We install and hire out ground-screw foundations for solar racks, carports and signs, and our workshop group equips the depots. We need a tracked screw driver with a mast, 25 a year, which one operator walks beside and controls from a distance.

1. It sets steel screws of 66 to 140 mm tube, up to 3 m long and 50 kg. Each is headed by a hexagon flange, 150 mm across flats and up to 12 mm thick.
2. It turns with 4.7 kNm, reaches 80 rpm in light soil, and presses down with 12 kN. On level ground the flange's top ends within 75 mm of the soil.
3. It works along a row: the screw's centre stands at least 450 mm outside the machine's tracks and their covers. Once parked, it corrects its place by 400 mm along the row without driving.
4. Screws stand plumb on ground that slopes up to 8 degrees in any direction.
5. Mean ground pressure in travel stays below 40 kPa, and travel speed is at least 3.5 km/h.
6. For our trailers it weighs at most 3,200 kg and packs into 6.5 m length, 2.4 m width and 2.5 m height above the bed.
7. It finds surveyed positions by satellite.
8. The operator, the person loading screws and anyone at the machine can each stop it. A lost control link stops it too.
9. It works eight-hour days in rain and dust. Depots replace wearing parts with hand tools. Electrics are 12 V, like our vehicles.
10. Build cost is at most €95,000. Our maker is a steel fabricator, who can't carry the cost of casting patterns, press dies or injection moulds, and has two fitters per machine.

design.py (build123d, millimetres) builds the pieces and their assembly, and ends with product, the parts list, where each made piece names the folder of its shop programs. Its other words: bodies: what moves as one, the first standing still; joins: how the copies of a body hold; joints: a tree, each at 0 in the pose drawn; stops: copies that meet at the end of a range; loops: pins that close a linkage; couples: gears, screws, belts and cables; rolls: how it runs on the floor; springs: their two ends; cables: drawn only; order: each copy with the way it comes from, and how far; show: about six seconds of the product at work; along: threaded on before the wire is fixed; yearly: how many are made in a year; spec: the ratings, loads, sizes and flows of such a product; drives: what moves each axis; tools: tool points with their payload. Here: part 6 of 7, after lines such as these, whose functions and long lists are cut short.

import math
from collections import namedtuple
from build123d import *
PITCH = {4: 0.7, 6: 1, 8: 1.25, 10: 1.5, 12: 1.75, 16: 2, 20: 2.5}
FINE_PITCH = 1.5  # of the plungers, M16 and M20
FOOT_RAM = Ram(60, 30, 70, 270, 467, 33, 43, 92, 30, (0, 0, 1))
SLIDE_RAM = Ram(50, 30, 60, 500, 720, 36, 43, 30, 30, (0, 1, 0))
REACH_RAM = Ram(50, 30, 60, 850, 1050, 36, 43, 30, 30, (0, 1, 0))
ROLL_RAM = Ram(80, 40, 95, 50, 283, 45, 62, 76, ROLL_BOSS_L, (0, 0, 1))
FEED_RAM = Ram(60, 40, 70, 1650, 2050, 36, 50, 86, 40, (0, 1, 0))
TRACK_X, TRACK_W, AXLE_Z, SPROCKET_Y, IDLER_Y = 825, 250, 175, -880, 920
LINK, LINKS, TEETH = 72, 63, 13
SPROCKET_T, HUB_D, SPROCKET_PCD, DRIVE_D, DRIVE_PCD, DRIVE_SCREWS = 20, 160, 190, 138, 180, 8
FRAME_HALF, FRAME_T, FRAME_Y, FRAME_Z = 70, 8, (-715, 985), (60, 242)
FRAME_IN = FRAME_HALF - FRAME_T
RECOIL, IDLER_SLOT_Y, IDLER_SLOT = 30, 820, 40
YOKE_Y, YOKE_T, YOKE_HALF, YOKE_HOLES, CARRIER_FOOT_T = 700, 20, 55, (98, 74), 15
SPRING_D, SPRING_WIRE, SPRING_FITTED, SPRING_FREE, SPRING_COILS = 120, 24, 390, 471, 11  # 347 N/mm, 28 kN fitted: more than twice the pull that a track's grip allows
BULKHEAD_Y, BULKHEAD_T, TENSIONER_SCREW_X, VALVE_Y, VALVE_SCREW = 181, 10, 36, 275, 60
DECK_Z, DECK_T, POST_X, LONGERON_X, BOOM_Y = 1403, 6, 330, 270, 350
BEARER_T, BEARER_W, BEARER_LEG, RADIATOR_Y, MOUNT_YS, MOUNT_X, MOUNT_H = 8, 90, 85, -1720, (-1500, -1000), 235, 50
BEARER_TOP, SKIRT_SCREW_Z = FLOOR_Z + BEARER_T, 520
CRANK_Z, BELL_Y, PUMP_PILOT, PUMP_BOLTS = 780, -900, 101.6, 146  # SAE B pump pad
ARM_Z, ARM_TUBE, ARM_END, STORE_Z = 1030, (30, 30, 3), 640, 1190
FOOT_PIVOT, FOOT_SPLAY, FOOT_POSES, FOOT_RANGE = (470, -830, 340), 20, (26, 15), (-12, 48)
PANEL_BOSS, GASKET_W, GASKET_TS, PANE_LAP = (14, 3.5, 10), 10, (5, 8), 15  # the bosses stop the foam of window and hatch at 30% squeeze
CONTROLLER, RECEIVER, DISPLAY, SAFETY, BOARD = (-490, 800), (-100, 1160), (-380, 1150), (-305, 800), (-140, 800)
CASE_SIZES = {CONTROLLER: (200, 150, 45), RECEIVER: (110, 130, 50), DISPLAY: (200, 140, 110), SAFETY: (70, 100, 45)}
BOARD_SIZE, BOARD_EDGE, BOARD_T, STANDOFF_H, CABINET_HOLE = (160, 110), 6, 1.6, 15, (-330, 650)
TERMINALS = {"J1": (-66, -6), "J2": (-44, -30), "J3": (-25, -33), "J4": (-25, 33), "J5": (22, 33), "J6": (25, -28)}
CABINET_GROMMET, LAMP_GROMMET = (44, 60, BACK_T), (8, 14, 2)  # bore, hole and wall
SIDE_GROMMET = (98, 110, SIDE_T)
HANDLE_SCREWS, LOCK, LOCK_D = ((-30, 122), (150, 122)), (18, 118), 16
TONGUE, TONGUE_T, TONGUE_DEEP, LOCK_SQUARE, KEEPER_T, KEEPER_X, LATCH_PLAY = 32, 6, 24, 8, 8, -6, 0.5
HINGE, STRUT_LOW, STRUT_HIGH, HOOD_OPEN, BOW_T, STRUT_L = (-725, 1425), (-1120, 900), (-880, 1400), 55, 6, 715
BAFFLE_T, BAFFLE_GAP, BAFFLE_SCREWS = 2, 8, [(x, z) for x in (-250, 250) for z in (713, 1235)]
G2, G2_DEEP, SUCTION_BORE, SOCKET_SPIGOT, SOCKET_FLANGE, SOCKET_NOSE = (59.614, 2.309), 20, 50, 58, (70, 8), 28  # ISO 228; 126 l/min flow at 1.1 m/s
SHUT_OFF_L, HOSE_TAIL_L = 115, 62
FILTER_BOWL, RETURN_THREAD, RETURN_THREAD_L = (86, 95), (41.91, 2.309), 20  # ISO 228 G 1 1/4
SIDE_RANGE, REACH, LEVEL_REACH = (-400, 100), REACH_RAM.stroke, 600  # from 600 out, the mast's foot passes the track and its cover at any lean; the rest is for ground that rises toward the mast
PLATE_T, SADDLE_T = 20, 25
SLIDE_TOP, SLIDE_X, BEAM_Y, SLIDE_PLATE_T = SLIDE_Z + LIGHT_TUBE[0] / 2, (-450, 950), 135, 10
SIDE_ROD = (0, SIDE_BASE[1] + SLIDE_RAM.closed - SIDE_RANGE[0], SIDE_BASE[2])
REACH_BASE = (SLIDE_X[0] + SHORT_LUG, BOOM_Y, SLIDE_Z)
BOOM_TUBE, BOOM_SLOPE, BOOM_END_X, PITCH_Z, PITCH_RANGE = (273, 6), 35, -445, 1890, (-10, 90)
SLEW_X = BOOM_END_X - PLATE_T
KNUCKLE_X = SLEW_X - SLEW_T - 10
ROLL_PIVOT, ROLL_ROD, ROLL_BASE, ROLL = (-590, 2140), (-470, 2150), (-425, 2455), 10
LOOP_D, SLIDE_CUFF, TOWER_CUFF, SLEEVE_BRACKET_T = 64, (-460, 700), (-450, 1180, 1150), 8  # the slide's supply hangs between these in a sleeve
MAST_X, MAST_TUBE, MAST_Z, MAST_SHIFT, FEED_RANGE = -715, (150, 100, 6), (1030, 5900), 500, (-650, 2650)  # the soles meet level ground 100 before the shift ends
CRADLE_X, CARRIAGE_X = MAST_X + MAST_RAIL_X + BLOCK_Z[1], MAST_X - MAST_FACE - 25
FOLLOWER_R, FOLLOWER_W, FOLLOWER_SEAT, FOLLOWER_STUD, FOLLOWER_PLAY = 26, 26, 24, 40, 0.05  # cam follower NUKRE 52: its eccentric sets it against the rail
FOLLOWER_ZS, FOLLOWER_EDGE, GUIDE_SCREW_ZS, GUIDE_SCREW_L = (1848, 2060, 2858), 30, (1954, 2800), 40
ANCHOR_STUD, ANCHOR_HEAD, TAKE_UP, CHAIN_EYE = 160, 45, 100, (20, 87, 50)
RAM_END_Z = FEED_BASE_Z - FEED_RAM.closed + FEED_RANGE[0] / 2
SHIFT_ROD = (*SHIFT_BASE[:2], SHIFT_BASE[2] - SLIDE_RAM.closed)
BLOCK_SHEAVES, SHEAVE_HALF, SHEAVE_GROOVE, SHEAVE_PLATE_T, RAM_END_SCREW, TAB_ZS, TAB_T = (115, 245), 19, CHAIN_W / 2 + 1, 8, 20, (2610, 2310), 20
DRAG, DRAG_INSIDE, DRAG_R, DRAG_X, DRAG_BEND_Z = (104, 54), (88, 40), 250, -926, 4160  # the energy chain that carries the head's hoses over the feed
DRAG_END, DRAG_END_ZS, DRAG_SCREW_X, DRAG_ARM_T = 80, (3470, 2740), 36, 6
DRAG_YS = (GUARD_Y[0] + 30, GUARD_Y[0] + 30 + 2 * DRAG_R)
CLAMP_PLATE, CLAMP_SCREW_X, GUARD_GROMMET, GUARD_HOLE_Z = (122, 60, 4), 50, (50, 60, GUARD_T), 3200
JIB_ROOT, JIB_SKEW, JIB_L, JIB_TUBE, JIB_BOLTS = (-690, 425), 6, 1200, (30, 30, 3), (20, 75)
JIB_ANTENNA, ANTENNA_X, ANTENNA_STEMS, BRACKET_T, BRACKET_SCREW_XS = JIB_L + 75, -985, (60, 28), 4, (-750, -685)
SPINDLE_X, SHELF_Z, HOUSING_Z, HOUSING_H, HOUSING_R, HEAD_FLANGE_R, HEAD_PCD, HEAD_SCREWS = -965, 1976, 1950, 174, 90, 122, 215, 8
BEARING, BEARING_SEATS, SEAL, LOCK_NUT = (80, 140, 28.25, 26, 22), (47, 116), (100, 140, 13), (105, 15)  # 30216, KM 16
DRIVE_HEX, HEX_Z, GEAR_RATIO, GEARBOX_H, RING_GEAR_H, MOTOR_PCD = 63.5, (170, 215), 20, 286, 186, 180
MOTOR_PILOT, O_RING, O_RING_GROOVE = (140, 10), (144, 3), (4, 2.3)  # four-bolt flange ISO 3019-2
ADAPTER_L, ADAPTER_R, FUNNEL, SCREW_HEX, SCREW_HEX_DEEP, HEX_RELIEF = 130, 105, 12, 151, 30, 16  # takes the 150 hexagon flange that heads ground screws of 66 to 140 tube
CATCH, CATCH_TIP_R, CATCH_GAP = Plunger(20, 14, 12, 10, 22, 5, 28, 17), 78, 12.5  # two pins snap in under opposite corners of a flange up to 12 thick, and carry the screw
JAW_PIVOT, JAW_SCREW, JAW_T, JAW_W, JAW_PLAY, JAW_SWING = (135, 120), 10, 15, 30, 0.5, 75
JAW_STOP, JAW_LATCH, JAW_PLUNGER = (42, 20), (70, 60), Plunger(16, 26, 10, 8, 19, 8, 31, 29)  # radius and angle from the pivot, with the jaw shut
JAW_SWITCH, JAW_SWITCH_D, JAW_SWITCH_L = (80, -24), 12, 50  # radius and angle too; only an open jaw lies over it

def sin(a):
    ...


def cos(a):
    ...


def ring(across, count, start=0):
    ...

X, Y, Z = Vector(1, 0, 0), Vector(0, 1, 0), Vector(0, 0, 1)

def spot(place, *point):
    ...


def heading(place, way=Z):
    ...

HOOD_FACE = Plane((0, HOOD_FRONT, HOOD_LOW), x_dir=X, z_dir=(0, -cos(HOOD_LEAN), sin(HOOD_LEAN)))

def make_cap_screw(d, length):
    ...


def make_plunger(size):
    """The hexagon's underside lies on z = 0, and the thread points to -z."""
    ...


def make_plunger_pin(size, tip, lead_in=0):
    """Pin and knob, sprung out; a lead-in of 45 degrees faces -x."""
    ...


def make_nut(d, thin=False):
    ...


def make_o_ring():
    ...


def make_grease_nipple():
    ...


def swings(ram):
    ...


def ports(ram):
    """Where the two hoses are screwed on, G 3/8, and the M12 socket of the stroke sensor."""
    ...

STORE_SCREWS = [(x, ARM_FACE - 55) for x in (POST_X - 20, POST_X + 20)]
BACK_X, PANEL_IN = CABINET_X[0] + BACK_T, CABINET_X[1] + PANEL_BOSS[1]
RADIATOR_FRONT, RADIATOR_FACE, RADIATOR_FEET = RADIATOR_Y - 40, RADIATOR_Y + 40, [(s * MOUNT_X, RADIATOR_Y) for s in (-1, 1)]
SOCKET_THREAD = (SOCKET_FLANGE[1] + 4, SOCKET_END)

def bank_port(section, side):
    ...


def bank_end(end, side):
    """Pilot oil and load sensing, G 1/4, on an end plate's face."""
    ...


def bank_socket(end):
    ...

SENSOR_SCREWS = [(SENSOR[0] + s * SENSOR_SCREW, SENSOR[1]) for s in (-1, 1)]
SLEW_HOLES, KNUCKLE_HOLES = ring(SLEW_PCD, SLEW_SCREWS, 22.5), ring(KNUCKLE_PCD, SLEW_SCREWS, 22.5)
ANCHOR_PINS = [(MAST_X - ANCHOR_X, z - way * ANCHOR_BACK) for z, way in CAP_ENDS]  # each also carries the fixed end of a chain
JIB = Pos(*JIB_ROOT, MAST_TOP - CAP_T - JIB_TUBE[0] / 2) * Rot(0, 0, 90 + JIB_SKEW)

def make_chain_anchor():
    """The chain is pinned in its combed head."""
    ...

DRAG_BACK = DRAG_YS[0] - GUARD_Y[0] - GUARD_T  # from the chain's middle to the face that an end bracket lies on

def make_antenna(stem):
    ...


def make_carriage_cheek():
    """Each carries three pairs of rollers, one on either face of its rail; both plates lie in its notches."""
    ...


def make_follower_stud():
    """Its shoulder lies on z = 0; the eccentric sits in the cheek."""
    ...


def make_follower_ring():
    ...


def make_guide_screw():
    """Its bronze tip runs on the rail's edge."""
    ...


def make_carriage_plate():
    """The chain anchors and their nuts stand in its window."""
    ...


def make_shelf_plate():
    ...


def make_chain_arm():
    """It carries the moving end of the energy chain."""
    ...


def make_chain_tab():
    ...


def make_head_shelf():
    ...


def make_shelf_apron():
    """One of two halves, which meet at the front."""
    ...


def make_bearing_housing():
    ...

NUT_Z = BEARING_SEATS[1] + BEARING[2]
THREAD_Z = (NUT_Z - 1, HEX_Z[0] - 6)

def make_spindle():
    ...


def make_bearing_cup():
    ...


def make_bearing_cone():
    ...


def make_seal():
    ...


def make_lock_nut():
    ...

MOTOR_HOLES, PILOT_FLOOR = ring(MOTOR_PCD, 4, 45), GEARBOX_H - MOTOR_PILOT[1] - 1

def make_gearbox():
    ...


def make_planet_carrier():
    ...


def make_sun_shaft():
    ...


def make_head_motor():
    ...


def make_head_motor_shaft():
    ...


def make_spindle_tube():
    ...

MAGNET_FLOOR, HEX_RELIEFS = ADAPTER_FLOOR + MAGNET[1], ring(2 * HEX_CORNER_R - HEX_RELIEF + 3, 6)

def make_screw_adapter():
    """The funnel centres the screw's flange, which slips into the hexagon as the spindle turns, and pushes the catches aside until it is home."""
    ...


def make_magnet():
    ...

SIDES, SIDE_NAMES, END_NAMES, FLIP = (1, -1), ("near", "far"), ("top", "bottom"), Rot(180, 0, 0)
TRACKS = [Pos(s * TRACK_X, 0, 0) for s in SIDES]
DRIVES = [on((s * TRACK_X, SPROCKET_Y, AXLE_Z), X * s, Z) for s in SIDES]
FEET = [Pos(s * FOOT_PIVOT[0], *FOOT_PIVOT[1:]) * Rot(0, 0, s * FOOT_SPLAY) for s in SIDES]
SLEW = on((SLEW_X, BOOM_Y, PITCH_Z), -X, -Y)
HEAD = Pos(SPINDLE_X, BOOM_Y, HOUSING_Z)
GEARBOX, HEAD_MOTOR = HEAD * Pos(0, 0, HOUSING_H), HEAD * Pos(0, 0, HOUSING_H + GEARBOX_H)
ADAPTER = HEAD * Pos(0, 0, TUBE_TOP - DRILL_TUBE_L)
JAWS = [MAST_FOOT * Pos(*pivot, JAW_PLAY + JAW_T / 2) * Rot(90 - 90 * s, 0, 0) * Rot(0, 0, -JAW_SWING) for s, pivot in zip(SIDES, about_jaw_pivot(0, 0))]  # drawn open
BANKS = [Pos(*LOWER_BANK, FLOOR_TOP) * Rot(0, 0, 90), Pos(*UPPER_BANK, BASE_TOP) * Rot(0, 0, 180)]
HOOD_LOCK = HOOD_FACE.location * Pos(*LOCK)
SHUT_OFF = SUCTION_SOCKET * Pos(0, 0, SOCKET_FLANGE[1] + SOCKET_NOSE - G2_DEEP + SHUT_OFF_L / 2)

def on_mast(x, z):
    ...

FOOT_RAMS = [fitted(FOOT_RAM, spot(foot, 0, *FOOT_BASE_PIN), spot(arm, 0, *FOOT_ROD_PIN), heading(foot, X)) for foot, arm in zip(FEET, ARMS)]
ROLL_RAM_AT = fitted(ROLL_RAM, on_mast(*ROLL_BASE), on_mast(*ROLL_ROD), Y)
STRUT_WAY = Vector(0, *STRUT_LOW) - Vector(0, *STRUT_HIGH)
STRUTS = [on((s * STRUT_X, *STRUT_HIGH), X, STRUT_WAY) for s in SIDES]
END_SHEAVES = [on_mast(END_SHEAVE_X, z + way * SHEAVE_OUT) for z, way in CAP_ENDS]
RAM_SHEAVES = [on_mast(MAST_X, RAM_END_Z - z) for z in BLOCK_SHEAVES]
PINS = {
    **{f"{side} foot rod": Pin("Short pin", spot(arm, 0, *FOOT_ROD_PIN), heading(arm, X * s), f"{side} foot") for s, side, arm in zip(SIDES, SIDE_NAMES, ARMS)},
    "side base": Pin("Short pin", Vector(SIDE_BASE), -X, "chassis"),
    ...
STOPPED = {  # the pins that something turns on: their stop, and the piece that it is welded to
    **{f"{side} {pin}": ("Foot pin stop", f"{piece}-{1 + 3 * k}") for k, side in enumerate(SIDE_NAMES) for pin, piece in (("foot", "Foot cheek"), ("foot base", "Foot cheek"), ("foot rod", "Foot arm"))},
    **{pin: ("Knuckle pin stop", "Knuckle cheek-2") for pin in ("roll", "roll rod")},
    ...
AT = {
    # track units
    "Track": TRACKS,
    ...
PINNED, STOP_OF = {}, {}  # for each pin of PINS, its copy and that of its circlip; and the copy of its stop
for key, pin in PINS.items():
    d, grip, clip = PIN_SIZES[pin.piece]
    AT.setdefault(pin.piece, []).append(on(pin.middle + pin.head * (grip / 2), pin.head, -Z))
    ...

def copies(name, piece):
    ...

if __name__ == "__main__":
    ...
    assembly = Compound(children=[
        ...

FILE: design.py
        JIB * Pos(JIB_ANTENNA, 0, -JIB_TUBE[0] / 2) * make_antenna(ANTENNA_STEMS[1]),  # Jib antenna-1
        *copies("Antenna screw", make_cap_screw(16, 20)),  # Antenna screw
        Pos() * make_carriage_plate(),  # Carriage plate-1
        Pos() * make_shelf_plate(),  # Shelf plate-1
        *copies("Carriage cheek", make_carriage_cheek()),  # Carriage cheek
        *copies("Follower stud", make_follower_stud()),  # Follower stud
        *copies("Follower ring", make_follower_ring()),  # Follower ring
        *copies("Follower nut", make_nut(20, thin=True)),  # Follower nut
        *copies("Guide screw", make_guide_screw()),  # Guide screw
        *copies("Guide nut", make_nut(16, thin=True)),  # Guide nut
        Pos() * make_chain_arm(),  # Chain arm-1
        *copies("Chain tab", make_chain_tab()),  # Chain tab
        *copies("Chain anchor", make_chain_anchor()),  # Chain anchor
        *copies("Chain anchor nut", make_nut(16)),  # Chain anchor nut
        *copies("Anchor lock nut", make_nut(16)),  # Anchor lock nut
        Pos(SPINDLE_X, BOOM_Y, SHELF_Z) * make_head_shelf(),  # Head shelf-1
        *copies("Shelf apron", make_shelf_apron()),  # Shelf apron
        HEAD * make_bearing_housing(),  # Bearing housing-1
        *copies("Housing screw", make_cap_screw(12, 40)),  # Housing screw
        *copies("Grease nipple", make_grease_nipple()),  # Grease nipple
        HEAD * make_spindle(),  # Spindle-1
        *copies("Bearing cup", make_bearing_cup()),  # Bearing cup
        *copies("Bearing cone", make_bearing_cone()),  # Bearing cone
        HEAD * Pos(0, 0, 1) * make_seal(),  # Seal-1
        HEAD * Pos(0, 0, NUT_Z) * make_lock_nut(),  # Lock nut-1
        GEARBOX * make_gearbox(),  # Gearbox-1
        GEARBOX * make_planet_carrier(),  # Planet carrier-1
        GEARBOX * make_sun_shaft(),  # Sun shaft-1
        *copies("Gearbox screw", make_cap_screw(12, 200)),  # Gearbox screw

        HEAD_MOTOR * Pos(0, 0, -O_RING_GROOVE[1] / 2) * make_o_ring(),  # Motor seal-1
        HEAD_MOTOR * make_head_motor(),  # Head motor-1
        HEAD_MOTOR * make_head_motor_shaft(),  # Head motor shaft-1
        *copies("Head motor screw", make_cap_screw(12, 40)),  # Head motor screw
        ADAPTER * make_spindle_tube(),  # Spindle tube-1
        ADAPTER * make_screw_adapter(),  # Screw adapter-1
        ADAPTER * Pos(0, 0, MAGNET_FLOOR) * make_magnet(),  # Magnet-1
        *copies("Magnet screw", make_cap_screw(10, 25)),  # Magnet screw
        *copies("Catch", make_plunger(CATCH)),  # Catch
        *copies("Catch pin", make_plunger_pin(CATCH, ADAPTER_R - CATCH_TIP_R, CATCH.travel)),  # Catch pin
    ])


# ================================================================ pieces
def every(*names):
    return [f"{name}-{k + 1}" for name in names for k in range(len(AT.get(name, [0])))]


def share(name, k, of=2):
    """The copies of a piece that belong to the k-th of several like units."""
    size = len(AT[name]) // of
    return every(name)[k * size:(k + 1) * size]


def shares(k, *names, of=2):
    return [copy for name in names for copy in share(name, k, of)]


WHITE, BLACK, SLATE, RED, BLUE, HEAD_GREEN = "white paint", "#1d1f24 paint", "#56627a paint", "#c8323c paint", "#3343b0 paint", "#dde8e0 paint"
ZINC, BRIGHT, DARK_STEEL, RUBBER, PLASTIC = "zinc steel", "stainless steel", "blackened steel", "black rubber", "black plastic"
S355, S235, V2A, ALLOY = "structural steel S355", "mild steel S235", "stainless steel 304", "alloy steel 42CrMo4"
MADE = [
    (S355, BLACK, ["Floor", "Side plate", "Cross tube", "Leg", "Leg flange", "Rear plate", "Bearer", "Frame top", "Outer frame wall", "Inner frame wall", "Bulkhead", "Motor plate", "Frame pad",
                   "Frame nose", "Track skid", "Motor rib", "Tie lug", "Cover spacer", "Yoke", "Foot stub", "Foot cheek", "Foot arm", "Arm cover", "Foot plate", "Pivot boss", "Foot pin stop", "Shelf apron", "Keeper", "Clamp plate"]),
    (S355, WHITE, ["Firewall", "Post", "Arm post", "Top cross beam", "Longeron", "Deck", "Deck rail", "Hinge lug", "Short lug", "Long lug", "Lashing eye", "Sleeve bracket", "Slide beam", "Slide rail", "Slide front",
                   "Boom base", "Tail plate", "Boom", "Boom gusset", "Boom flange", "Knuckle plate", "Knuckle cheek", "Knuckle web", "Knuckle lid", "Knuckle pin stop", "Carriage plate", "Shelf plate", "Carriage cheek",
                   "Chain tab", "Chain arm", "Head shelf", "Spindle tube", "Hoop"]),
    (S355, SLATE, ["Cradle plate", "Cradle rib", "Roll boss", "Cradle lug", "Cradle ear", "Cradle pin stop", "Mast tube", "Mast rail", "Lug pad", "Mast lug"]),
    (S355, "#2c3f78 paint", ["Saddle", "Laser target"]),
    (S355, HEAD_GREEN, ["Bearing housing"]),
    (S355, "#c9ccd2 paint", ["Cap cheek", "Cap pin stop", "Mast cap", "Mast foot", "Mast leg", "Mast sole", "Cap wall", "Sheave shroud", "Jib", "Jib plate"]),
    (S355, ZINC, ["Sheave plate", "Guide block", "Feed stop", "Lock tongue", "Guide jaw"]),
    (S235, WHITE, ["Tray", "Cabinet", "Hatch", "Accumulator bracket", "Hood bow", "Hood rib", "Hood bar"]),
    (S235, "#7488ab paint", ["Rail guard"]),
    (S235, BLACK, ["Cabinet back", "Valve cover", "Tank half", "Tank front", "Tank rear", "Tank lid", "Tank baffle", "Tank cover", "Suction socket", "Air baffle", "Battery frame", "Battery clamp"]),
    (S235, "#2c3f78 paint", ["Arm root", "Side arm", "Arm fork"]),
    (S235, RED, ["Top bracket", "Bracket cheek", "Hose deflector"]),
    (V2A, BRIGHT, ["Exhaust shield", "Shield cheek", "Front panel", "Skirt", "Near skirt side", "Far skirt side", "Lamp bracket", "Front grille", "Side grille", "Guard", "Guard foot", "Hose strap", "Guide shim"]),
    ("wear steel 450 HB", BLACK, ["Sprocket"]),
    ("wear steel 450 HB", SLATE, ["Feed rail"]),
    (ALLOY, ZINC, ["Short pin", "Long pin", "Pivot pin", "Roll pin", "Rod pin"]),
    (ALLOY, DARK_STEEL, ["Spindle", "Screw adapter"]),
    ("steel C45", ZINC, ["End sheave", "Block sheave"]),
    ("spring steel", BLACK, ["Recoil spring"]),
    ("acetal (POM)", PLASTIC, ["Guide shoe", "Ram shoe"]),
    ("PC-ABS V0", "white plastic", ["Hood"]),
    ("ASA", "white plastic", ["Near track cover", "Far track cover"]),
    ("acrylic", "#17181c clear", ["Pane"]),
    ("rubber EPDM", RUBBER, ["Hood seal", "Hood trim"]),
    ("rubber NBR", RUBBER, ["Tank gasket"]),
    ("foam", RUBBER, ["Window gasket", "Hatch gasket", "Front tape", "Side tape", "Roof tape"]),
    ("FR4", "green", ["Board"]),
]
STANDARD = {  # screws are class 10.9, and go in with medium threadlocker
    "ISO4762 M4x8": ["Board screw", "Clip screw"], "ISO4762 M4x10": ["Fuse screw", "Station screw"], "ISO4762 M6x10": ["Accumulator bracket screw"], "ISO4762 M6x12": ["Case screw", "Deck screw"],
    "ISO4762 M6x16": ["Cuff screw", "Loop cuff screw", "Clamp screw", "Arm screw", "Hoop screw", "Ram shoe screw"], "ISO4762 M6x20": ["Sensor screw", "Inclinometer screw"],
    "ISO4762 M8x12": ["Tray screw", "Top bracket screw", "Jib screw"], "ISO4762 M8x16": ["Accumulator screw", "Tank cover screw"], "ISO4762 M8x20": ["Filter screw"], "ISO4762 M8x200": ["Battery screw"],
    "ISO4762 M10x16": ["Tank screw", "Cooler screw"], "ISO4762 M10x20": ["Lamp screw"], "ISO4762 M10x25": ["Fuel tank screw", "Bank screw", "Base screw", "Magnet screw"],
    "ISO4762 M12x20": ["Cover screw", "Radiator screw"], "ISO4762 M12x25": ["Tensioner screw", "Engine screw", "Sheave plate screw"], "ISO4762 M12x30": ["Drive screw", "Yoke screw"],
    "ISO4762 M12x35": ["Sprocket screw", "Pump screw"], "ISO4762 M12x40": ["Housing screw", "Head motor screw"], "ISO4762 M12x200": ["Gearbox screw"],
    "ISO4762 M16x20": ["Antenna screw"], "ISO4762 M16x30": ["Outer roller screw", "Inner roller screw", "Leg screw"], "ISO4762 M16x45": ["Knuckle screw"], "ISO4762 M16x60": ["Block screw", "Slew screw"],
    "ISO7380 M6x10": ["Shield screw", "Panel screw", "Guard screw", "Tongue screw"], "ISO7380 M6x12": ["Hatch screw", "Feed stop screw", "Guard bracket screw", "Roof screw", "Baffle screw", "Rail guard screw"], "ISO7380 M6x16": ["Handle screw", "Arm bracket screw"],
    "ISO7380 M8x10": ["Skirt screw", "Valve cover screw"], "ISO4032 M12": ["Mount nut"], "ISO4032 M16": ["Chain anchor nut", "Anchor lock nut"], "ISO4032 M20": ["Recoil nut"],
    "ISO4035 M16": ["Guide nut"], "ISO4035 M16x1.5": ["Jaw plunger nut"], "ISO4035 M20x1.5": ["Follower nut"], "ISO7089 M12": ["Cover washer"], "ISO2338 12x40": ["Leg dowel", "Slew dowel", "Knuckle dowel", "Jaw dowel"], "ORING 144x3": ["Motor seal"],
}


def thread(d, a, b, male=False, pitch=None):
    return [{"male": male, "d": d, "pitch": pitch or PITCH[d], "from": list(a), "to": list(b)}]


def tapped(d, points, z0, z1):
    return [t for x, y in points for t in thread(d, (x, y, z0), (x, y, z1))]


def bought(name, material, finish, kg, threads=None):
    return {"bought": name, "material": material, "finish": finish, "grams": round(kg * 1000, 1), **({"threads": threads} if threads else {})}


def cylinder(name, ram, finish, barrel_kg, rod_kg, threads=None):
    sold = f"hydraulic cylinder {ram.bore}/{ram.rod} x {ram.stroke} with {'bushed, greased eyes, ' if swings(ram) else ''}load-holding valve and stroke sensor, 250 bar"
    return {f"{name} barrel": bought(sold, S355, finish, barrel_kg), f"{name} rod": bought(sold, "steel C45", "chrome", rod_kg, threads)}


TRAVEL_DRIVE = "track drive: two-speed piston motor, planetary gearbox 45:1 and spring brake, 3 kNm"
SLEW_DRIVE, PLANETARY = "twin-worm slew drive 12 inch, 80:1, self-locking, with two orbital motors 160 cm3 piped in parallel, 2 x 9 kNm", "planetary gearbox 20:1, two stages, 6 kNm, 63.5 hexagon socket, with speed pickup"
HEAD_DRIVE, ROLLER_UNIT, IDLER_UNIT = "two-speed piston motor 80/50 cm3, 250 bar, 32 keyed shaft, with 12 V speed solenoid and pressure sensors", "track roller 90, sealed, oil-filled", "track idler 270 with carrier, sealed"
GAS_SPRING, LAMP_UNIT, TAPER = "gas spring with eyes 8/18, stroke 300, length 715, 600 N", "LED work lamp 12 V 24 W, IP67", "taper roller bearing 30216, 80 x 140 x 28.25"
HANDLE_UNIT = "hood handle with quarter-turn key lock and detent, 180 centres"
FOLLOWER_UNIT = "cam follower with eccentric NUKRE 52, 52 x 24, M20 x 1.5, 29 kN"
STATION_UNIT, SHUT_OFF_UNIT = "emergency stop in a box, 40 mm mushroom, 2 NC, 10 A, IP65", "suction shut-off valve G 2, full bore 50, with lever"
PLUNGER_UNIT, CATCH_UNIT = "index plunger M16x1.5, pin 10, travel 8, with rest position", "short index plunger M20x1.5, chamfered pin 12, travel 10, with rest position, 15 to 35 N, side load 5 kN"
BUSH_STEEL, SPRINGY = "mild steel strip with sintered bronze and PTFE lining", {"flexible": True}
BOUGHT = {
    "Track": bought(f"rubber track belt {TRACK_W} x {LINK} x {LINKS}, endless, steel cord", "rubber", "#2a2927 rubber", 95),
    "Travel motor": bought(TRAVEL_DRIVE, "cast iron", BLACK, 22, tapped(12, ring(DRIVE_PCD, DRIVE_SCREWS), -FRAME_HALF, -50)),
    "Travel hub": bought(TRAVEL_DRIVE, "cast steel", BLACK, 14, tapped(12, ring(SPROCKET_PCD, DRIVE_SCREWS), -SPROCKET_T / 2, -28)),
    "Roller": bought(ROLLER_UNIT, "steel C45", BLACK, 2.2),
    "Roller shaft": bought(ROLLER_UNIT, "steel C45", DARK_STEEL, 0.7, [t for s in SIDES for t in thread(16, (0, 0, s * FRAME_IN), (0, 0, s * (FRAME_IN - 28)))]),
    "Idler": bought(IDLER_UNIT, "cast steel", BLACK, 11),
    "Idler carrier": bought(IDLER_UNIT, "cast steel", BLACK, 5.5),
    "Tensioner": bought("grease track tensioner 40 x 60 with spring seat", "steel C45", BLACK, 11, thread(20, (0, YOKE_Y + 45, 0), (0, YOKE_Y + 5, 0), True)
                        + [t for s in SIDES for t in thread(12, (s * TENSIONER_SCREW_X, BULKHEAD_Y + BULKHEAD_T, 0), (s * TENSIONER_SCREW_X, BULKHEAD_Y + BULKHEAD_T + 18, 0))]),
    **cylinder("Foot", FOOT_RAM, BLUE, 5.2, 3),
    **cylinder("Slide", SLIDE_RAM, WHITE, 6.2, 4.3),
    **cylinder("Reach", REACH_RAM, WHITE, 8.1, 6.1),
    **cylinder("Roll", ROLL_RAM, WHITE, 8, 4),
    **cylinder("Feed", FEED_RAM, BLACK, 24.3, 19.4, [t for s in SIDES for t in thread(12, (FEED_RAM.closed + s * RAM_END_SCREW, -20, 0), (FEED_RAM.closed + s * RAM_END_SCREW, 20, 0))]),
    "Pivot bush": bought("wrapped composite bush 40 x 44 x 40", BUSH_STEEL, "tin-plated steel", 0.079),
    "Sheave bush": bought("wrapped composite bush 25 x 28 x 25", BUSH_STEEL, "tin-plated steel", 0.023),
    "Small circlip": bought("shaft circlip DIN 471 25 x 1.2, groove 23.9 x 1.3", "spring steel", DARK_STEEL, 0.0018) | SPRINGY,
    "Large circlip": bought("shaft circlip DIN 471 40 x 1.75, groove 37.5 x 1.85", "spring steel", DARK_STEEL, 0.006) | SPRINGY,
    "Shoulder screw": bought("shoulder screw 8 x 12, M6, ISO 7379, 12.9", "alloy steel 12.9", DARK_STEEL, 0.012, thread(6, (0, 0, 0), (0, 0, -11), True)),
    "Jaw screw": bought("shoulder screw 10 x 16, M8, ISO 7379, 12.9", "alloy steel 12.9", DARK_STEEL, 0.0241, thread(8, (0, 0, 0), (0, 0, -13), True)),
    "Jaw plunger": bought(PLUNGER_UNIT, "zinc steel", ZINC, 0.038, thread(JAW_PLUNGER.thread, (0, 0, -1), (0, 0, -JAW_PLUNGER.long), True, FINE_PITCH)),
    "Jaw plunger pin": bought(PLUNGER_UNIT, "steel pin, blackened, with a pa6 knob", "black", 0.038),
    "Jaw switch": bought("inductive switch M12 x 1, flush, 12 V, IP67", "brass", "nickel", 0.04, thread(JAW_SWITCH_D, (0, 0, 8 - JAW_SWITCH_L), (0, 0, 0), True, 1)),
    "Catch": bought(CATCH_UNIT, "zinc steel", ZINC, 0.034, thread(CATCH.thread, (0, 0, 0), (0, 0, -CATCH.long), True, FINE_PITCH)),
    "Catch pin": bought(CATCH_UNIT, "steel pin, blackened, with a pa6 knob", "black", 0.04),
    "Standoff": bought("board pillar M4 x 15 with stud", "brass", "brass", 0.0054, thread(4, (0, 0, 0), (0, 0, -8), True) + tapped(4, [(0, 0)], STANDOFF_H, STANDOFF_H - 9)),
    "Accumulator": bought("hydraulic accumulator 1 litre, 35 bar, for pilot oil", S355, "#2b2c48 paint", 4.2, tapped(8, STORE_SCREWS, STORE_Z - 20, STORE_Z - 36)),
    "Controller": bought("mobile machine controller 12 V, CAN, 32 outputs of 3 A, IP67", "aluminium A380", "grey paint", 1.2),
    "Receiver": bought("radio remote receiver 12 V, CAN, with two stop relays and an input for the cable remote, IP67", "PA6-GF30", PLASTIC, 0.6),
    "Display": bought("display 7 inch with satellite receiver, 12 V 10 W, CAN, IP65", "PC", PLASTIC, 1.5),
    "Inclinometer": bought("two-axis inclinometer 12 V, CAN, IP67", "aluminium A380", BLACK, 0.2),
    "Reach sensor": bought("laser distance sensor 12 V, CAN, IP67", "aluminium A380", "#1f7391 paint", 0.5, tapped(6, SENSOR_SCREWS, SLIDE_TOP, SLIDE_TOP - 14)),
    "Mast antenna": bought("satellite antenna 5 V with stem, M16", "ASA", "white plastic", 0.55, tapped(16, [(0, 0)], 0, 24)),
    "Jib antenna": bought("satellite antenna 5 V, M16", "ASA", "#8c88b8 plastic", 0.45, tapped(16, [(0, 0)], 0, 24)),
    "Stop button": bought("emergency stop head 22 mm, 60 mm mushroom, twist release", "PA6", "red plastic", 0.06, thread(22, (0, 0, 0), (0, 0, -13), True, 1.5)),
    "Stop contacts": bought("contact block 2 NC, 10 A, with 22 mm collar", "PA6", PLASTIC, 0.04, thread(22, (0, 0, 0), (0, 0, -13), False, 1.5)),
    "Safety relay": bought("safety relay 12 V, two channels, monitored reset, three force-guided contacts of 8 A, IP67", "PA6-GF30", "yellow plastic", 0.3),
    "Key switch": bought("key switch head 22 mm, off and on", "PA6", PLASTIC, 0.035, thread(22, (0, 0, 0), (0, 0, -13), True, 1.5)),
    "Reset button": bought("push button head 22 mm, momentary", "PA6", "blue plastic", 0.015, thread(22, (0, 0, 0), (0, 0, -13), True, 1.5)),
    "Switch contacts": bought("contact block 1 NO, 10 A, with 22 mm collar", "PA6", PLASTIC, 0.03, thread(22, (0, 0, 0), (0, 0, -13), False, 1.5)),
    "Stop station": bought(STATION_UNIT, "PC", "yellow plastic", 0.15),
    "Station head": bought(STATION_UNIT, "PA6", "red plastic", 0.035),
    "Tether socket": bought("socket for the cable remote, 7 poles, 12 V, M32, with cap", "PA6", PLASTIC, 0.07, thread(32, (0, 0, 0), (0, 0, -12), True, 1.5)),
    "Isolator": bought("battery isolator switch 12 V 250 A, M32 bush", "PA6-GF30", PLASTIC, 0.3, thread(32, (0, 0, 0), (0, 0, -12), True, 1.5)),
    "Panel nut": bought("lock nut M32 x 1.5", "brass", "nickel", 0.025, thread(32, (0, 0, 0), (0, 0, 6), False, 1.5)),
    "Lamp": bought(LAMP_UNIT, "aluminium A380", BLACK, 0.8, tapped(10, [(0, 0)], 0, 18)),
    "Lamp lens": bought(LAMP_UNIT, "PC", "#d9dde2 plastic", 0.08),
    "Hood handle": bought(HANDLE_UNIT, "PA6-GF30", PLASTIC, 0.35, tapped(6, HANDLE_SCREWS, 0, 14)),
    "Lock barrel": bought(HANDLE_UNIT, "zinc", "chrome", 0.085, tapped(6, [(0, 0)], 0.5 - TONGUE_DEEP - TONGUE_T, 14.5 - TONGUE_DEEP - TONGUE_T)),
    "Strut tube": bought(GAS_SPRING, S235, BLACK, 0.23),
    "Strut rod": bought(GAS_SPRING, "steel C45", "chrome", 0.17),
    "Engine mount": bought("rubber engine mount 75 x 50, M12 stud and socket", "rubber NR", RUBBER, 0.45, thread(12, (0, 0, 0), (0, 0, -25), True) + tapped(12, [(0, 0)], MOUNT_H, MOUNT_H - 16)),
    "Engine": bought("turbodiesel engine 2 litre, 55 kW at 2800 rpm, with starter 12 V 2.2 kW, alternator 110 A, fan, lagged exhaust and SAE B pump pad", "cast iron", "#8b9096 paint", 215,
                     [t for s in SIDES for t in thread(12, (s * PUMP_BOLTS / 2, BELL_Y, CRANK_Z), (s * PUMP_BOLTS / 2, BELL_Y - 26, CRANK_Z))]),
    "Pump": bought("load-sensing piston pump 45 cm3, 250 bar, SAE B, with pilot gear pump", "cast iron", BLACK, 28),
    "Radiator": bought("radiator and charge-air cooler for 55 kW, with fan cowl, filled", "aluminium 3003-H14", "aluminium", 40, tapped(12, RADIATOR_FEET, BEARER_TOP, BEARER_TOP + 16)
                       + [t for x, z in BAFFLE_SCREWS for t in thread(6, (x, RADIATOR_FRONT, z), (x, RADIATOR_FRONT + 14, z))]),
    "Air cleaner": bought("cyclone air cleaner 5 m3/min with rain cap and elbow", "PP", "#2b2b30 plastic", 3.5),
    "Silencer": bought("exhaust silencer with spark arrester, 55 kW", V2A, BRIGHT, 5),
    "Return filter": bought("tank-top return filter 150 l/min, 10 micron, with breather and G 1 1/4 outlet", "aluminium A380", "aluminium", 1.6,
                            thread(RETURN_THREAD[0], (0, 0, -FILTER_BOWL[1]), (0, 0, RETURN_THREAD_L + 2 - FILTER_BOWL[1]), False, RETURN_THREAD[1])),
    "Return pipe": bought("return pipe G 1 1/4 x 330 with diffuser, 150 l/min", S235, ZINC, 1.2, thread(RETURN_THREAD[0], (0, 0, 0), (0, 0, RETURN_THREAD_L), True, RETURN_THREAD[1])),
    "Leak pipe": bought("weld-in socket G 1/2 with dip pipe 22 x 320, for leak oil", S235, DARK_STEEL, 0.42),
    "Fuel tank": bought("diesel tank 48 litre with cap and sender, filled", "HDPE", PLASTIC, 44),
    "Battery": bought("starter battery 12 V 80 Ah, L4", "PP", PLASTIC, 20),
    "Pole fuse": bought("battery terminal clamp with fuse 300 A, M8 stud", "brass", "tin-plated steel", 0.2),
    "Supply fuse": bought("strip fuse 40 A in a covered holder", "PA6", PLASTIC, 0.05),
    "Drain": bought("weld-in socket G 1/2 with magnetic drain plug", S235, DARK_STEEL, 0.11),
    "Filler": bought("weld-in filler neck 50 with strainer and breather cap", S235, ZINC, 0.45),
    "Sight glass": bought("weld-in socket G 1 with oil sight glass", S235, ZINC, 0.2),
    "Oil probe": bought("oil level and temperature probe 250, M20, 12 V", V2A, BRIGHT, 0.25, thread(20, (0, 0, 0), (0, 0, -14), True)),
    "Shut-off": bought(SHUT_OFF_UNIT, "brass", "nickel", 1.7, [t for s in SIDES for t in thread(G2[0], (0, 0, s * SHUT_OFF_L / 2), (0, 0, s * (SHUT_OFF_L / 2 - 22)), False, G2[1])]),
    "Shut-off lever": bought(SHUT_OFF_UNIT, S235, RED, 0.2),
    "Hose tail": bought("hose tail G 2 x 50 with heavy clamp", S235, ZINC, 0.7, thread(G2[0], (0, 0, 0), (0, 0, -G2_DEEP), True, G2[1])),
    "Panel boss": bought("blind weld boss M6 with flange 14 x 3.5", S235, WHITE, 0.009, tapped(6, [(0, 0)], PANEL_BOSS[1], PANEL_BOSS[1] - 12)),
    "Oil cooler": bought("oil cooler 15 kW with guarded fan 12 V 120 W", "aluminium 3003-H14", BLACK, 12),
    "Valve bank": bought("proportional valve bank, six load-sensing sections with port reliefs, ported end plates, 100 l/min, 12 V 6 A, CAN", "cast iron", BLACK, 28),
    "Slew housing": bought(SLEW_DRIVE, "ductile iron", WHITE, 56),
    "Slew ring": bought(SLEW_DRIVE, ALLOY, WHITE, 18, tapped(16, KNUCKLE_HOLES, SLEW_X - KNUCKLE_X, SLEW_X - KNUCKLE_X - 32)),
    **{f"{name} grommet": bought(f"grommet {bore_d} x {hole} x {wall}", "rubber EPDM", RUBBER, kg) for name, (bore_d, hole, wall), kg in
       (("Cabinet", CABINET_GROMMET, 0.02), ("Lamp", LAMP_GROMMET, 0.0012), ("Guard", GUARD_GROMMET, 0.008), ("Side", SIDE_GROMMET, 0.034))},
    "Shoe sleeve": bought("spacer sleeve 6.2 x 8 x 8", S235, ZINC, 0.0013),
    "Edge trim": bought("self-adhesive EPDM strip 15 x 2, 1040 long", "rubber EPDM", RUBBER, 0.036),
    "Roof sleeve": bought("spacer sleeve 6.2 x 10 x 4", S235, ZINC, 0.0015),
    "Cuff": bought("flanged cuff for ribbed sleeve 84", "PA6", PLASTIC, 0.25),
    "Loop cuff": bought(f"flanged cuff for ribbed sleeve {LOOP_D}", "PA6", PLASTIC, 0.19),
    "Roof washer": bought("large or penny washer ISO7093 M6, 18 x 1.6, zinc steel", S235, ZINC, 0.00279),
    "Hose clamp": bought("hose clamp block 84 with two M6 inserts", "PP", PLASTIC, 0.24, [t for s in SIDES for t in thread(6, (s * CLAMP_SCREW_X, -48.5, 0), (s * CLAMP_SCREW_X, -32.5, 0))]),
    "Cable clip": bought("cable clip for two leads of 6", V2A, BRIGHT, 0.025),
    "Energy chain": bought(f"energy chain {DRAG[0]} x {DRAG[1]}, bend radius {DRAG_R}, closed links", "PA6-GF30", PLASTIC, 2.2),
    "Chain bracket": bought(f"end bracket for a hose carrier {DRAG[0]} x {DRAG[1]}, with strain relief", "PA6-GF30", PLASTIC, 0.3, [t for s in SIDES for t in thread(6, (s * DRAG_SCREW_X, -DRAG_BACK, DRAG_END / 2), (s * DRAG_SCREW_X, 11.5 - DRAG_BACK, DRAG_END / 2))]),
    "Chain anchor": bought(f"leaf chain anchor for BL466, M16 x {ANCHOR_STUD}, 70 kN", ALLOY, DARK_STEEL, 0.44, thread(16, (0, 0, 0), (0, 0, -ANCHOR_STUD), True)),
    "Chain eye": bought("leaf chain end block for BL466, eye 25, 70 kN", ALLOY, DARK_STEEL, 0.5),
    "Follower stud": bought(FOLLOWER_UNIT, "bearing steel 100Cr6", "steel", 0.25, thread(20, (0, 0, FOLLOWER_STUD), (0, 0, PLATE_T - 2), True, 1.5)),
    "Follower ring": bought(FOLLOWER_UNIT, "bearing steel 100Cr6", "ground steel", 0.23),
    "Guide screw": bought(f"guide screw with bronze tip M16 x {GUIDE_SCREW_L}", ALLOY, DARK_STEEL, 0.056, thread(16, (0, 0, GUIDE_SCREW_L), (0, 0, 4), True)),
    "Grease nipple": bought("cone-head lubricating nipple M6 x 1, short", "free-cutting steel 11SMnPb30", ZINC, 0.0031, thread(6, (0, 0, 0), (0, 0, -5.5), True)),
    "Magnet": bought("pot magnet 100 x 22 with counterbore, 900 N", S235, ZINC, 1.1),
    "Bearing cup": bought(TAPER, "bearing steel 100Cr6", "ground steel", 0.528),
    "Bearing cone": bought(TAPER, "bearing steel 100Cr6", "ground steel", 1.072),
    "Seal": bought("radial shaft seal 100 x 140 x 13, double lip", "rubber NBR", RUBBER, 0.11),
    "Lock nut": bought("bearing lock nut KM 16, M80 x 2, self-locking", "steel C45", DARK_STEEL, 0.4, thread(80, (0, 0, 0), (0, 0, LOCK_NUT[1]), False, 2)),
    "Gearbox": bought(PLANETARY, "ductile iron", HEAD_GREEN, 41.3, tapped(12, MOTOR_HOLES, GEARBOX_H, GEARBOX_H - 26)),
    "Planet carrier": bought(PLANETARY, "case-hardening steel 16MnCr5", "steel", 25.3),
    "Sun shaft": bought(PLANETARY, "case-hardening steel 16MnCr5", "steel", 1.3),
    "Head motor": bought(HEAD_DRIVE, "cast iron", HEAD_GREEN, 30),
    "Head motor shaft": bought(HEAD_DRIVE, ALLOY, "steel", 8),
}
PIECES = {
    **{name: {"folder": name.lower().replace(" ", "_"), "material": material, "finish": finish} for material, finish, names in MADE for name in names},
    **{name: {"bought": size} for size, names in STANDARD.items() for name in names},
    **BOUGHT,
}
PIECES["Cabinet"]["inside"] = BLACK
for name, _ in STOPPED.values():
    PIECES[name]["folder"] = "pin_stop"
PIECES["Spindle"]["threads"] = thread(80, (0, 0, THREAD_Z[1]), (0, 0, THREAD_Z[0]), True, 2)
PIECES["Suction socket"]["threads"] = thread(G2[0], (0, 0, SOCKET_THREAD[1]), (0, 0, SOCKET_THREAD[0]), True, G2[1])


# ================================================================ bodies
def guides(k):
    return shares(k, "Guide block", "Guide shoe", "Guide shim", "Block screw", of=3)


BODIES = {
    "chassis": ["Floor-1"],
    "hood": every("Hood", "Front grille", "Side grille", "Front tape", "Side tape", "Hood trim", "Edge trim", "Hood handle", "Handle screw", "Hood bow", "Hood rib", "Hood bar", "Roof tape", "Roof sleeve", "Roof washer", "Roof screw")
            + [f"Shoulder screw-{k}" for k in (1, 2, 4, 5)],
    "hood lock": every("Lock barrel", "Lock tongue", "Tongue screw"),
    "shut-off lever": ["Shut-off lever-1"],
    "saddle": ["Saddle-1", "Laser target-1", *every("Long lug", "Rail guard", "Rail guard screw"), *share("Short lug", 2, 3), "Slide rod-1", "Reach rod-1", *guides(0), *guides(1)],
    "slide": every("Slide beam", "Slide rail", "Slide front", "Boom base", "Tail plate", "Reach sensor", "Sensor screw", "Boom", "Boom gusset", "Boom flange", "Slew housing", "Slew screw", "Slew dowel",
                   "Base screw", "Stop station", "Station head", "Station screw") + [*share("Short lug", 1, 3), "Reach barrel-1", *shares(1, "Valve bank", "Bank screw", "Loop cuff", "Loop cuff screw")],
    "knuckle": every("Slew ring", "Knuckle plate", "Knuckle cheek", "Knuckle web", "Knuckle lid", "Knuckle screw", "Knuckle dowel"),
    "roll barrel": ["Roll barrel-1"],
    "roll rod": ["Roll rod-1"],
    "cradle": every("Cradle plate", "Cradle rib", "Roll boss", "Cradle lug", "Cradle ear", "Inclinometer", "Inclinometer screw") + [*share("Pivot bush", 2, 3), "Slide barrel-2", *guides(2)],
    "mast": every("Mast tube", "Mast rail", "Feed rail", "Cap cheek", "Mast cap", "Mast sole", "Lug pad", "Mast lug", "Cable clip", "Clip screw", "Feed barrel", "Feed stop", "Feed stop screw", "Hoop", "Hoop screw",
                  "Hose deflector", "Guard", "Guard foot", "Guard screw", "Guard grommet", "Hose strap", "Clamp plate", "Hose clamp", "Clamp screw", "Guard bracket screw", "Cuff", "Cuff screw",
                  "Top bracket", "Bracket cheek", "Top bracket screw", "Jib", "Jib plate", "Jib screw", "Mast antenna", "Jib antenna", "Antenna screw",
                  "Mast foot", "Mast leg", "Sheave shroud", "Cap wall", "Jaw screw", "Jaw dowel", "Jaw switch") + ["Chain bracket-1", "Slide rod-2"],
    **{f"jaw {k + 1}": shares(k, "Guide jaw", "Jaw plunger", "Jaw plunger nut") for k in (0, 1)},
    **{f"jaw plunger {k + 1}": share("Jaw plunger pin", k) for k in (0, 1)},
    "hose loop": ["Energy chain-1"],
    **{f"{end} chain eye": [copy] for end, copy in zip(END_NAMES, every("Chain eye"))},
    "ram": every("Feed rod", "Sheave plate", "Sheave plate screw", "Ram shoe", "Shoe sleeve", "Ram shoe screw"),
    "top sheave": ["End sheave-1", *share("Sheave bush", 0, 3)],
    "bottom sheave": ["End sheave-2", *share("Sheave bush", 1, 3)],
    "lift sheave": ["Block sheave-1", "Sheave bush-5"],
    "crowd sheave": ["Block sheave-2", "Sheave bush-6"],
    "carriage": every("Carriage plate", "Shelf plate", "Carriage cheek", "Follower stud", "Follower nut", "Guide screw", "Guide nut", "Chain tab", "Chain anchor", "Chain anchor nut", "Anchor lock nut",
                      "Chain arm", "Arm bracket screw", "Head shelf", "Shelf apron", "Bearing housing", "Housing screw", "Grease nipple", "Bearing cup", "Seal", "Gearbox", "Gearbox screw",
                      "Motor seal", "Head motor", "Head motor screw") + ["Chain bracket-2"],
    **{f"follower {k + 1}": [copy] for k, copy in enumerate(every("Follower ring"))},
    "spindle": every("Spindle", "Bearing cone", "Lock nut", "Planet carrier", "Spindle tube", "Screw adapter", "Magnet", "Magnet screw", "Catch"),
    **{f"catch {k + 1}": share("Catch pin", k) for k in (0, 1)},
    "head rotor": every("Sun shaft", "Head motor shaft"),
    **{f"roller {k + 1}": [copy] for k, copy in enumerate(every("Roller"))},
}
for k, side in enumerate(SIDE_NAMES):
    BODIES |= {
        f"{side} sprocket": shares(k, "Travel hub", "Sprocket", "Sprocket screw"),
        f"{side} yoke": shares(k, "Idler carrier", "Yoke", "Yoke screw"),
        f"{side} idler": share("Idler", k),
        f"{side} foot": shares(k, "Foot arm", "Arm cover", "Foot plate", "Pivot boss") + share("Pivot bush", k, 3),
        f"{side} foot barrel": share("Foot barrel", k),
        f"{side} foot rod": share("Foot rod", k),
        f"{side} strut tube": share("Strut tube", k),
        f"{side} strut rod": share("Strut rod", k),
    }
for key, pin in PINS.items():
    BODIES[pin.body] += PINNED[key]
for key, copy in STOP_OF.items():
    BODIES[PINS[key].body].append(copy)


# ================================================================ joins
def joined(how, base, *others):
    return [[base, other, how] for other in others]


def welded(base, *others):
    return joined("weld", base, *others)


JOINS = [
    *welded("Floor-1", *every("Side plate", "Rear plate", "Firewall", "Post", "Arm post", "Lashing eye", "Battery frame", "Cabinet back", "Cabinet")),
    *welded("Firewall-1", *every("Hinge lug", "Cabinet back", "Cabinet"), "Top cross beam-1"),
    *welded("Cabinet-1", *every("Cabinet back", "Panel boss")),
    *welded("Bearer-1", "Keeper-1"),
    *welded("Top cross beam-1", "Post-1", "Post-2", *every("Longeron"), *share("Short lug", 0, 3), "Deck-1"),
    *welded("Top cross beam-2", "Post-3", "Arm post-1", *every("Longeron"), "Deck-1"),
    *welded("Post-3", "Sleeve bracket-1"),
    *[[leg, flange, "weld"] for leg, flange in zip(every("Leg"), every("Leg flange"))],
    *welded("Side arm-1", "Arm root-1", "Arm fork-1"),
    *welded("Skirt-1", "Near skirt side-1", "Far skirt side-1"),
    *welded("Near skirt side-1", "Lamp bracket-1"),
    *welded("Far skirt side-1", "Lamp bracket-2"),
    *joined("glue", "Skirt-1", "Hood seal-1"),
    *joined("glue", "Front panel-1", "Pane-1", "Window gasket-1"),
    *joined("glue", "Hatch-1", "Hatch gasket-1"),
    *joined("clamp", "Battery-1", "Pole fuse-1"),
    *joined("glue", "Hood-1", *every("Front tape", "Side tape", "Roof tape", "Hood trim", "Edge trim")),
    *[[tape, sheet, "glue"] for tape, sheet in zip(every("Front tape", "Side tape", "Roof tape"), every("Front grille", "Side grille", "Hood bar"))],
    *[join for rib in every("Hood rib") for join in welded(rib, *every("Hood bow", "Hood bar"))],
    *welded("Exhaust shield-1", "Shield cheek-1"),
    *welded(*every("Tank half")),
    *welded("Tank lid-1", "Tank front-1", "Tank rear-1", "Filler-1", *every("Leak pipe")),
    *welded("Tank front-1", "Suction socket-1", "Sight glass-1"),
    *welded("Saddle-1", *every("Long lug", "Laser target"), *share("Short lug", 2, 3)),
    *welded("Slide front-1", *share("Short lug", 1, 3), "Boom base-1"),
    *welded("Boom base-1", "Boom-1", "Boom gusset-1", "Boom flange-1"),
    *welded("Boom flange-1", "Boom-1", "Boom gusset-1"),
    *welded("Knuckle plate-1", *every("Knuckle cheek", "Knuckle lid")),
    *[join for cheek in every("Knuckle cheek") for join in welded(cheek, "Knuckle web-1", "Knuckle lid-1")],
    *[[STOPPED[key][1], copy, "weld"] for key, copy in STOP_OF.items()],
    *welded("Cradle plate-1", *every("Cradle rib", "Cradle lug", "Cradle ear")),
    *welded("Roll boss-1", *every("Cradle rib")),
    *welded("Mast tube-1", *every("Mast rail", "Feed rail", "Lug pad")),
    *welded("Lug pad-1", *every("Mast lug")),
    *welded("Mast cap-1", *share("Cap cheek", 0)),
    *welded("Mast foot-1", *share("Cap cheek", 1), *every("Cap wall", "Mast leg")),
    *[join for cheek in share("Cap cheek", 1) for join in welded(cheek, "Cap wall-1", "Sheave shroud-1")],
    *[[leg, sole, "weld"] for leg, sole in zip(every("Mast leg"), every("Mast sole"))],
    *joined("press", "Mast foot-1", *every("Jaw dowel")),
    *welded("Hoop-2", "Hose deflector-1"),
    *welded("Guard-1", *every("Guard foot", "Hose strap")),
    *welded("Top bracket-1", *every("Bracket cheek")),
    *welded("Jib-1", "Jib plate-1"),
    *welded("Carriage plate-1", *every("Carriage cheek", "Chain tab", "Chain arm")),
    *welded("Shelf plate-1", *every("Carriage cheek", "Head shelf", "Shelf apron")),
    *welded("Head shelf-1", *every("Shelf apron")),
    *welded(*every("Shelf apron")),
    *[join for k, boss in enumerate(every("Pivot boss", "Roll boss")) for join in joined("press", boss, *share("Pivot bush", k, 3))],
    *[join for name in ("top", "bottom", "lift", "crowd") for join in joined("press", *BODIES[f"{name} sheave"])],
    *joined("press", "Bearing housing-1", *every("Bearing cup", "Seal")),
    *joined("press", "Spindle-1", "Bearing cone-1"),
    *joined("press", "Slew housing-1", *every("Slew dowel")),
    *joined("press", "Slew ring-1", *every("Knuckle dowel")),
    *[[pad, dowel, "press"] for pad, dowel in zip(every("Frame pad"), every("Leg dowel"))],
]
for k in (0, 1):
    one = lambda name: share(name, k)[0]
    JOINS += [
        *welded(one("Side plate"), *every("Cross tube", "Bearer"), *shares(k, "Leg", "Foot stub"), "Rear plate-1"),
        *welded(one("Longeron"), f"Post-{4 + k}", one("Deck rail"), "Deck-1"),
        *welded(one("Tank half"), one("Drain"), "Tank front-1", "Tank rear-1", "Tank baffle-1", "Tank lid-1"),
        *welded(one("Foot stub"), *share("Foot cheek", k)),
        *welded(one("Outer frame wall"), *shares(k, "Frame top", "Bulkhead", "Frame nose", "Cover spacer")),
        *welded(one("Inner frame wall"), *shares(k, "Frame top", "Bulkhead", "Frame nose", "Motor plate", "Frame pad")),
        *welded(one("Frame top"), *shares(k, "Frame nose", "Track skid")),
        *welded(one("Motor plate"), *share("Motor rib", k), one("Frame pad")),
        *welded(f"Cross tube-{2 + k}", *share("Tie lug", k)),
        *[join for arm in share("Foot arm", k) for join in welded(arm, f"Pivot boss-{k + 1}", one("Arm cover"), one("Foot plate"))],
        *welded(one("Slide beam"), one("Slide rail"), "Slide front-1", "Boom base-1", "Tail plate-1"),
    ]


# ================================================================ joints and drives
def joint(kind, name, on_body, moves, at, axis, span=None, **more):
    return {"name": name, "type": kind, "on": on_body, "moves": moves, "at": list(at), "axis": list(axis), **({"range": list(span)} if span else {}), **more}


def loop(a, b, at, axis):
    return {"between": [a, b], "at": list(at), "axis": list(axis)}


def drive(name, by, rated, peak, speed, brake=True):
    return {"joint": name, "by": by, "rated": rated, "peak": peak, "speed": speed, "brake": brake}


OUT = {"reach": LEVEL_REACH}  # the mast is run out past the track before it is lowered or leant

JOINTS = [
    joint("slide", "side shift", "chassis", "saddle", SIDE_ROD, Y, SIDE_RANGE),
    joint("slide", "reach", "saddle", "slide", REACH_BASE, -X, (0, REACH)),
    joint("hinge", "pitch", "slide", "knuckle", SLEW.position, X, PITCH_RANGE),
    joint("hinge", "lean", "knuckle", "cradle", on_mast(*ROLL_PIVOT), Y, (-ROLL, ROLL), after=OUT),
    joint("hinge", "roll barrel", "cradle", "roll barrel", on_mast(*ROLL_BASE), Y),
    joint("slide", "roll rod", "roll barrel", "roll rod", on_mast(*ROLL_ROD), heading(ROLL_RAM_AT[0], X), (-ROLL_RAM.stroke / 2, ROLL_RAM.stroke / 2)),
    joint("slide", "mast shift", "cradle", "mast", SHIFT_ROD, Z, (-MAST_SHIFT, 0), after=OUT),
    joint("slide", "feed", "mast", "carriage", on_mast(CARRIAGE_X, SHELF_Z), Z, FEED_RANGE, after=OUT),
    joint("slide", "feed ram", "mast", "ram", on_mast(MAST_X, RAM_END_Z), -Z, [end / 2 for end in FEED_RANGE]),
    joint("slide", "hose loop", "mast", "hose loop", (DRAG_X, DRAG_YS[0], DRAG_BEND_Z), Z, [end / 2 for end in FEED_RANGE]),
    *[joint("hinge", f"{end} chain eye", "mast", f"{end} chain eye", on_mast(*point), Y, slack=True) for end, point in zip(END_NAMES, ANCHOR_PINS)],
    *[joint("hinge", f"follower {k + 1}", "carriage", f"follower {k + 1}", stud.position, Y) for k, stud in enumerate(FOLLOWERS)],
    *[joint("hinge", f"{name} sheave", body, f"{name} sheave", point, Y) for name, body, point in zip(("top", "bottom", "lift", "crowd"), ("mast", "mast", "ram", "ram"), END_SHEAVES + RAM_SHEAVES)],
    joint("hinge", "spindle", "carriage", "spindle", HEAD.position, -Z),
    joint("hinge", "head rotor", "carriage", "head rotor", HEAD_MOTOR.position, -Z),
    joint("hinge", "hood", "chassis", "hood", (0, *HINGE), -X, (0, HOOD_OPEN), holds_by=["Strut tube-1", "Strut rod-1"], after={"hood lock": 90}),
    joint("hinge", "hood lock", "hood", "hood lock", HOOD_LOCK.position, HOOD_FACE.z_dir, (0, 90), holds_by=["Hood handle-1", "Lock barrel-1"]),
    joint("hinge", "shut-off", "chassis", "shut-off lever", SHUT_OFF.position, -Z, (0, 90), holds_by=["Shut-off-1", "Shut-off lever-1"]),
    *[joint("hinge", f"roller {k + 1}", "chassis", f"roller {k + 1}", roller.position, X) for k, roller in enumerate(ROLLERS)],
]
LOOPS = [loop("roll rod", "knuckle", on_mast(*ROLL_ROD), Y)]
STOPS = [{"joint": "hood", "at": 0, "between": ["Hood-1", "Hood seal-1"]}]
STOPS += [{"joint": "feed", "at": end, "between": ["Carriage cheek-1", f"Feed stop-{1 + k}"]} for k, end in enumerate(FEED_RANGE)]
COUPLES = [
    {"follows": "feed ram", "drive": "feed", "ratio": 0.5, "cable": True},
    {"follows": "hose loop", "drive": "feed", "ratio": 0.5, "cable": True},
    {"follows": "head rotor", "drive": "spindle", "ratio": GEAR_RATIO, "between": ["Sun shaft-1", "Planet carrier-1"], "unit": True},
]
SPRINGS = []
DRIVEN = [  # rated at 210 bar and peak at the main relief's 250, or less where a port relief guards the link: pitch, lean, feed, and each cylinder's push
    drive("side shift", ["Slide barrel-1", "Slide rod-1"], 26000, 31000, 50),
    drive("reach", ["Reach barrel-1", "Reach rod-1"], 16000, 19000, 80),
    drive("pitch", ["Slew housing-1", "Slew ring-1"], 15000, 18000, 4),
    drive("lean", ["Roll barrel-1", "Roll rod-1"], 8000, 9500, 3),
    drive("mast shift", ["Slide barrel-2", "Slide rod-2"], 26000, 31000, 100),
    drive("feed", ["Feed barrel-1", "Feed rod-1"], 12000, 15000, 500),
    drive("spindle", ["Head motor-1", "Head motor shaft-1"], 4700, 5500, 480, False),
]
for k, side in enumerate(SIDE_NAMES):
    one, pivot, (barrel, end), low, strut = lambda name: share(name, k)[0], heading(FEET[k], -X), FOOT_RAMS[k], FOOT_POSES[k], STRUTS[k]
    out, idler, seat = (end.position - barrel.position).length, spot(TRACKS[k], 0, IDLER_Y, AXLE_Z), spot(TRACKS[k], 0, YOKE_Y, AXLE_Z)
    JOINTS += [
        joint("hinge", f"{side} track", "chassis", f"{side} sprocket", DRIVES[k].position, X),
        joint("slide", f"{side} recoil", "chassis", f"{side} yoke", idler, -Y, (0, RECOIL)),
        joint("hinge", f"{side} idler", f"{side} yoke", f"{side} idler", idler, X),
        joint("hinge", f"{side} foot", "chassis", f"{side} foot", FEET[k].position, pivot, [angle - low for angle in FOOT_RANGE]),
        joint("hinge", f"{side} foot barrel", "chassis", f"{side} foot barrel", barrel.position, pivot),
        joint("slide", f"{side} foot rod", f"{side} foot barrel", f"{side} foot rod", end.position, heading(barrel, X), (-out, FOOT_RAM.stroke - out)),
        joint("hinge", f"{side} strut", "hood", f"{side} strut tube", strut.position, X),
        joint("slide", f"{side} strut rod", f"{side} strut tube", f"{side} strut rod", strut.position, STRUT_WAY.normalized(), (0, STRUT_L - STRUT_WAY.length)),
    ]
    LOOPS += [loop(f"{side} foot rod", f"{side} foot", PINS[f"{side} foot rod"].middle, pivot), loop(f"{side} strut rod", "chassis", strut.position + STRUT_WAY, X)]
    STOPS += [{"joint": f"{side} recoil", "at": 0, "between": [one("Yoke"), one("Recoil nut")]}, {"joint": f"{side} recoil", "at": RECOIL, "between": [one("Idler carrier"), one("Outer frame wall")]}]
    COUPLES += [{"follows": f"{side} idler", "drive": f"{side} track", "between": [one("Sprocket"), one("Idler")], "belt": one("Track")}]
    SPRINGS += [{"copy": one("Recoil spring"), "from": ["chassis", list(seat - Y * SPRING_FITTED)], "to": [f"{side} yoke", list(seat)]}]
    DRIVEN += [drive(f"{side} track", shares(k, "Travel motor", "Travel hub"), 2500, 3000, 430), drive(f"{side} foot", shares(k, "Foot barrel", "Foot rod"), 10000, 12000, 15)]
for k, s in enumerate(SIDES):  # worked by hand; the head waits above the guide until the operator has opened it
    jaw, plunger, catch = (f"{name} {k + 1}" for name in ("jaw", "jaw plunger", "catch"))
    JOINTS += [
        joint("hinge", jaw, "mast", jaw, JAWS[k].position, Z * s, (0, JAW_SWING), holds_by=[*share("Jaw plunger pin", k), "Mast foot-1"], after={plunger: JAW_PLUNGER.travel}),
        joint("slide", plunger, jaw, plunger, JAW_PLUNGERS[k].position, Z, (0, JAW_PLUNGER.travel), holds_by=shares(k, "Jaw plunger", "Jaw plunger pin")),
        joint("slide", catch, "spindle", catch, CATCHES[k].position, X * s, (0, CATCH.travel), holds_by=shares(k, "Catch", "Catch pin")),
    ]
    STOPS += [{"joint": jaw, "at": end, "between": shares(k, "Guide jaw", "Jaw dowel")} for end in (0, JAW_SWING)]


# ================================================================ chains, hoses and cables
def lead(d, finish, *way):
    """It runs through points; the name of a body goes before the points that this carries."""
    stations = []
    for item in way:
        if isinstance(item, str):
            body = item
        else:
            stations.append((body, Vector(item)))
    runs = [b - a for (_, a), (_, b) in zip(stations, stations[1:])]
    ways = [runs[0], *[a / a.length ** 2 + b / b.length ** 2 for a, b in zip(runs, runs[1:])], runs[-1]]  # the longer run takes more of a bend
    return {"d": d, "finish": finish, "through": [[body, [round(v, 1) for v in point], [round(v, 3) for v in way.normalized()]] for (body, point), way in zip(stations, ways)]}


def moved(way, by):
    return [item if isinstance(item, str) else Vector(item) + by for item in way]


def mirrored(way, s):
    return [(s * x, y, z) for x, y, z in way]


def outlet(bank, section, side, rise=10):
    return [spot(BANKS[bank], *(bank_port(section, side) + Z * up)) for up in (0, rise)]


def end_port(bank, end, side, out=35):
    return [spot(BANKS[bank], *(bank_end(end, side) + X * (end * far))) for far in (0, out)]


def bank_plug(bank, end):
    return [spot(BANKS[bank], *(bank_socket(end) - Y * far)) for far in (0, 10)]


def inlet(ram, place, k, rise=40):
    return [spot(place, *(ports(ram)[k] + Vector(ram.ports) * up)) for up in (rise, 0)]


def socket(case, k):
    y, low = case[0] + k * CASE_SIZES[case][0] / 4, case[1] - CASE_SIZES[case][1] / 2 - 14
    return rising(BACK_X + 18, y, low, low - 5)


def terminal(name):
    return [(BACK_X + STANDOFF_H + up, BOARD[0] + TERMINALS[name][0], BOARD[1] + TERMINALS[name][1]) for up in (BOARD_T + 12, 20)]


def round_sheave(centre, r, way, start):
    arc = [centre + X * (start * r * cos(a)) + Z * (way * r * sin(a)) for a in range(0, 181, 30)]
    return [arc[0] - Z * (5 * way), *arc, arc[-1] - Z * (5 * way)]
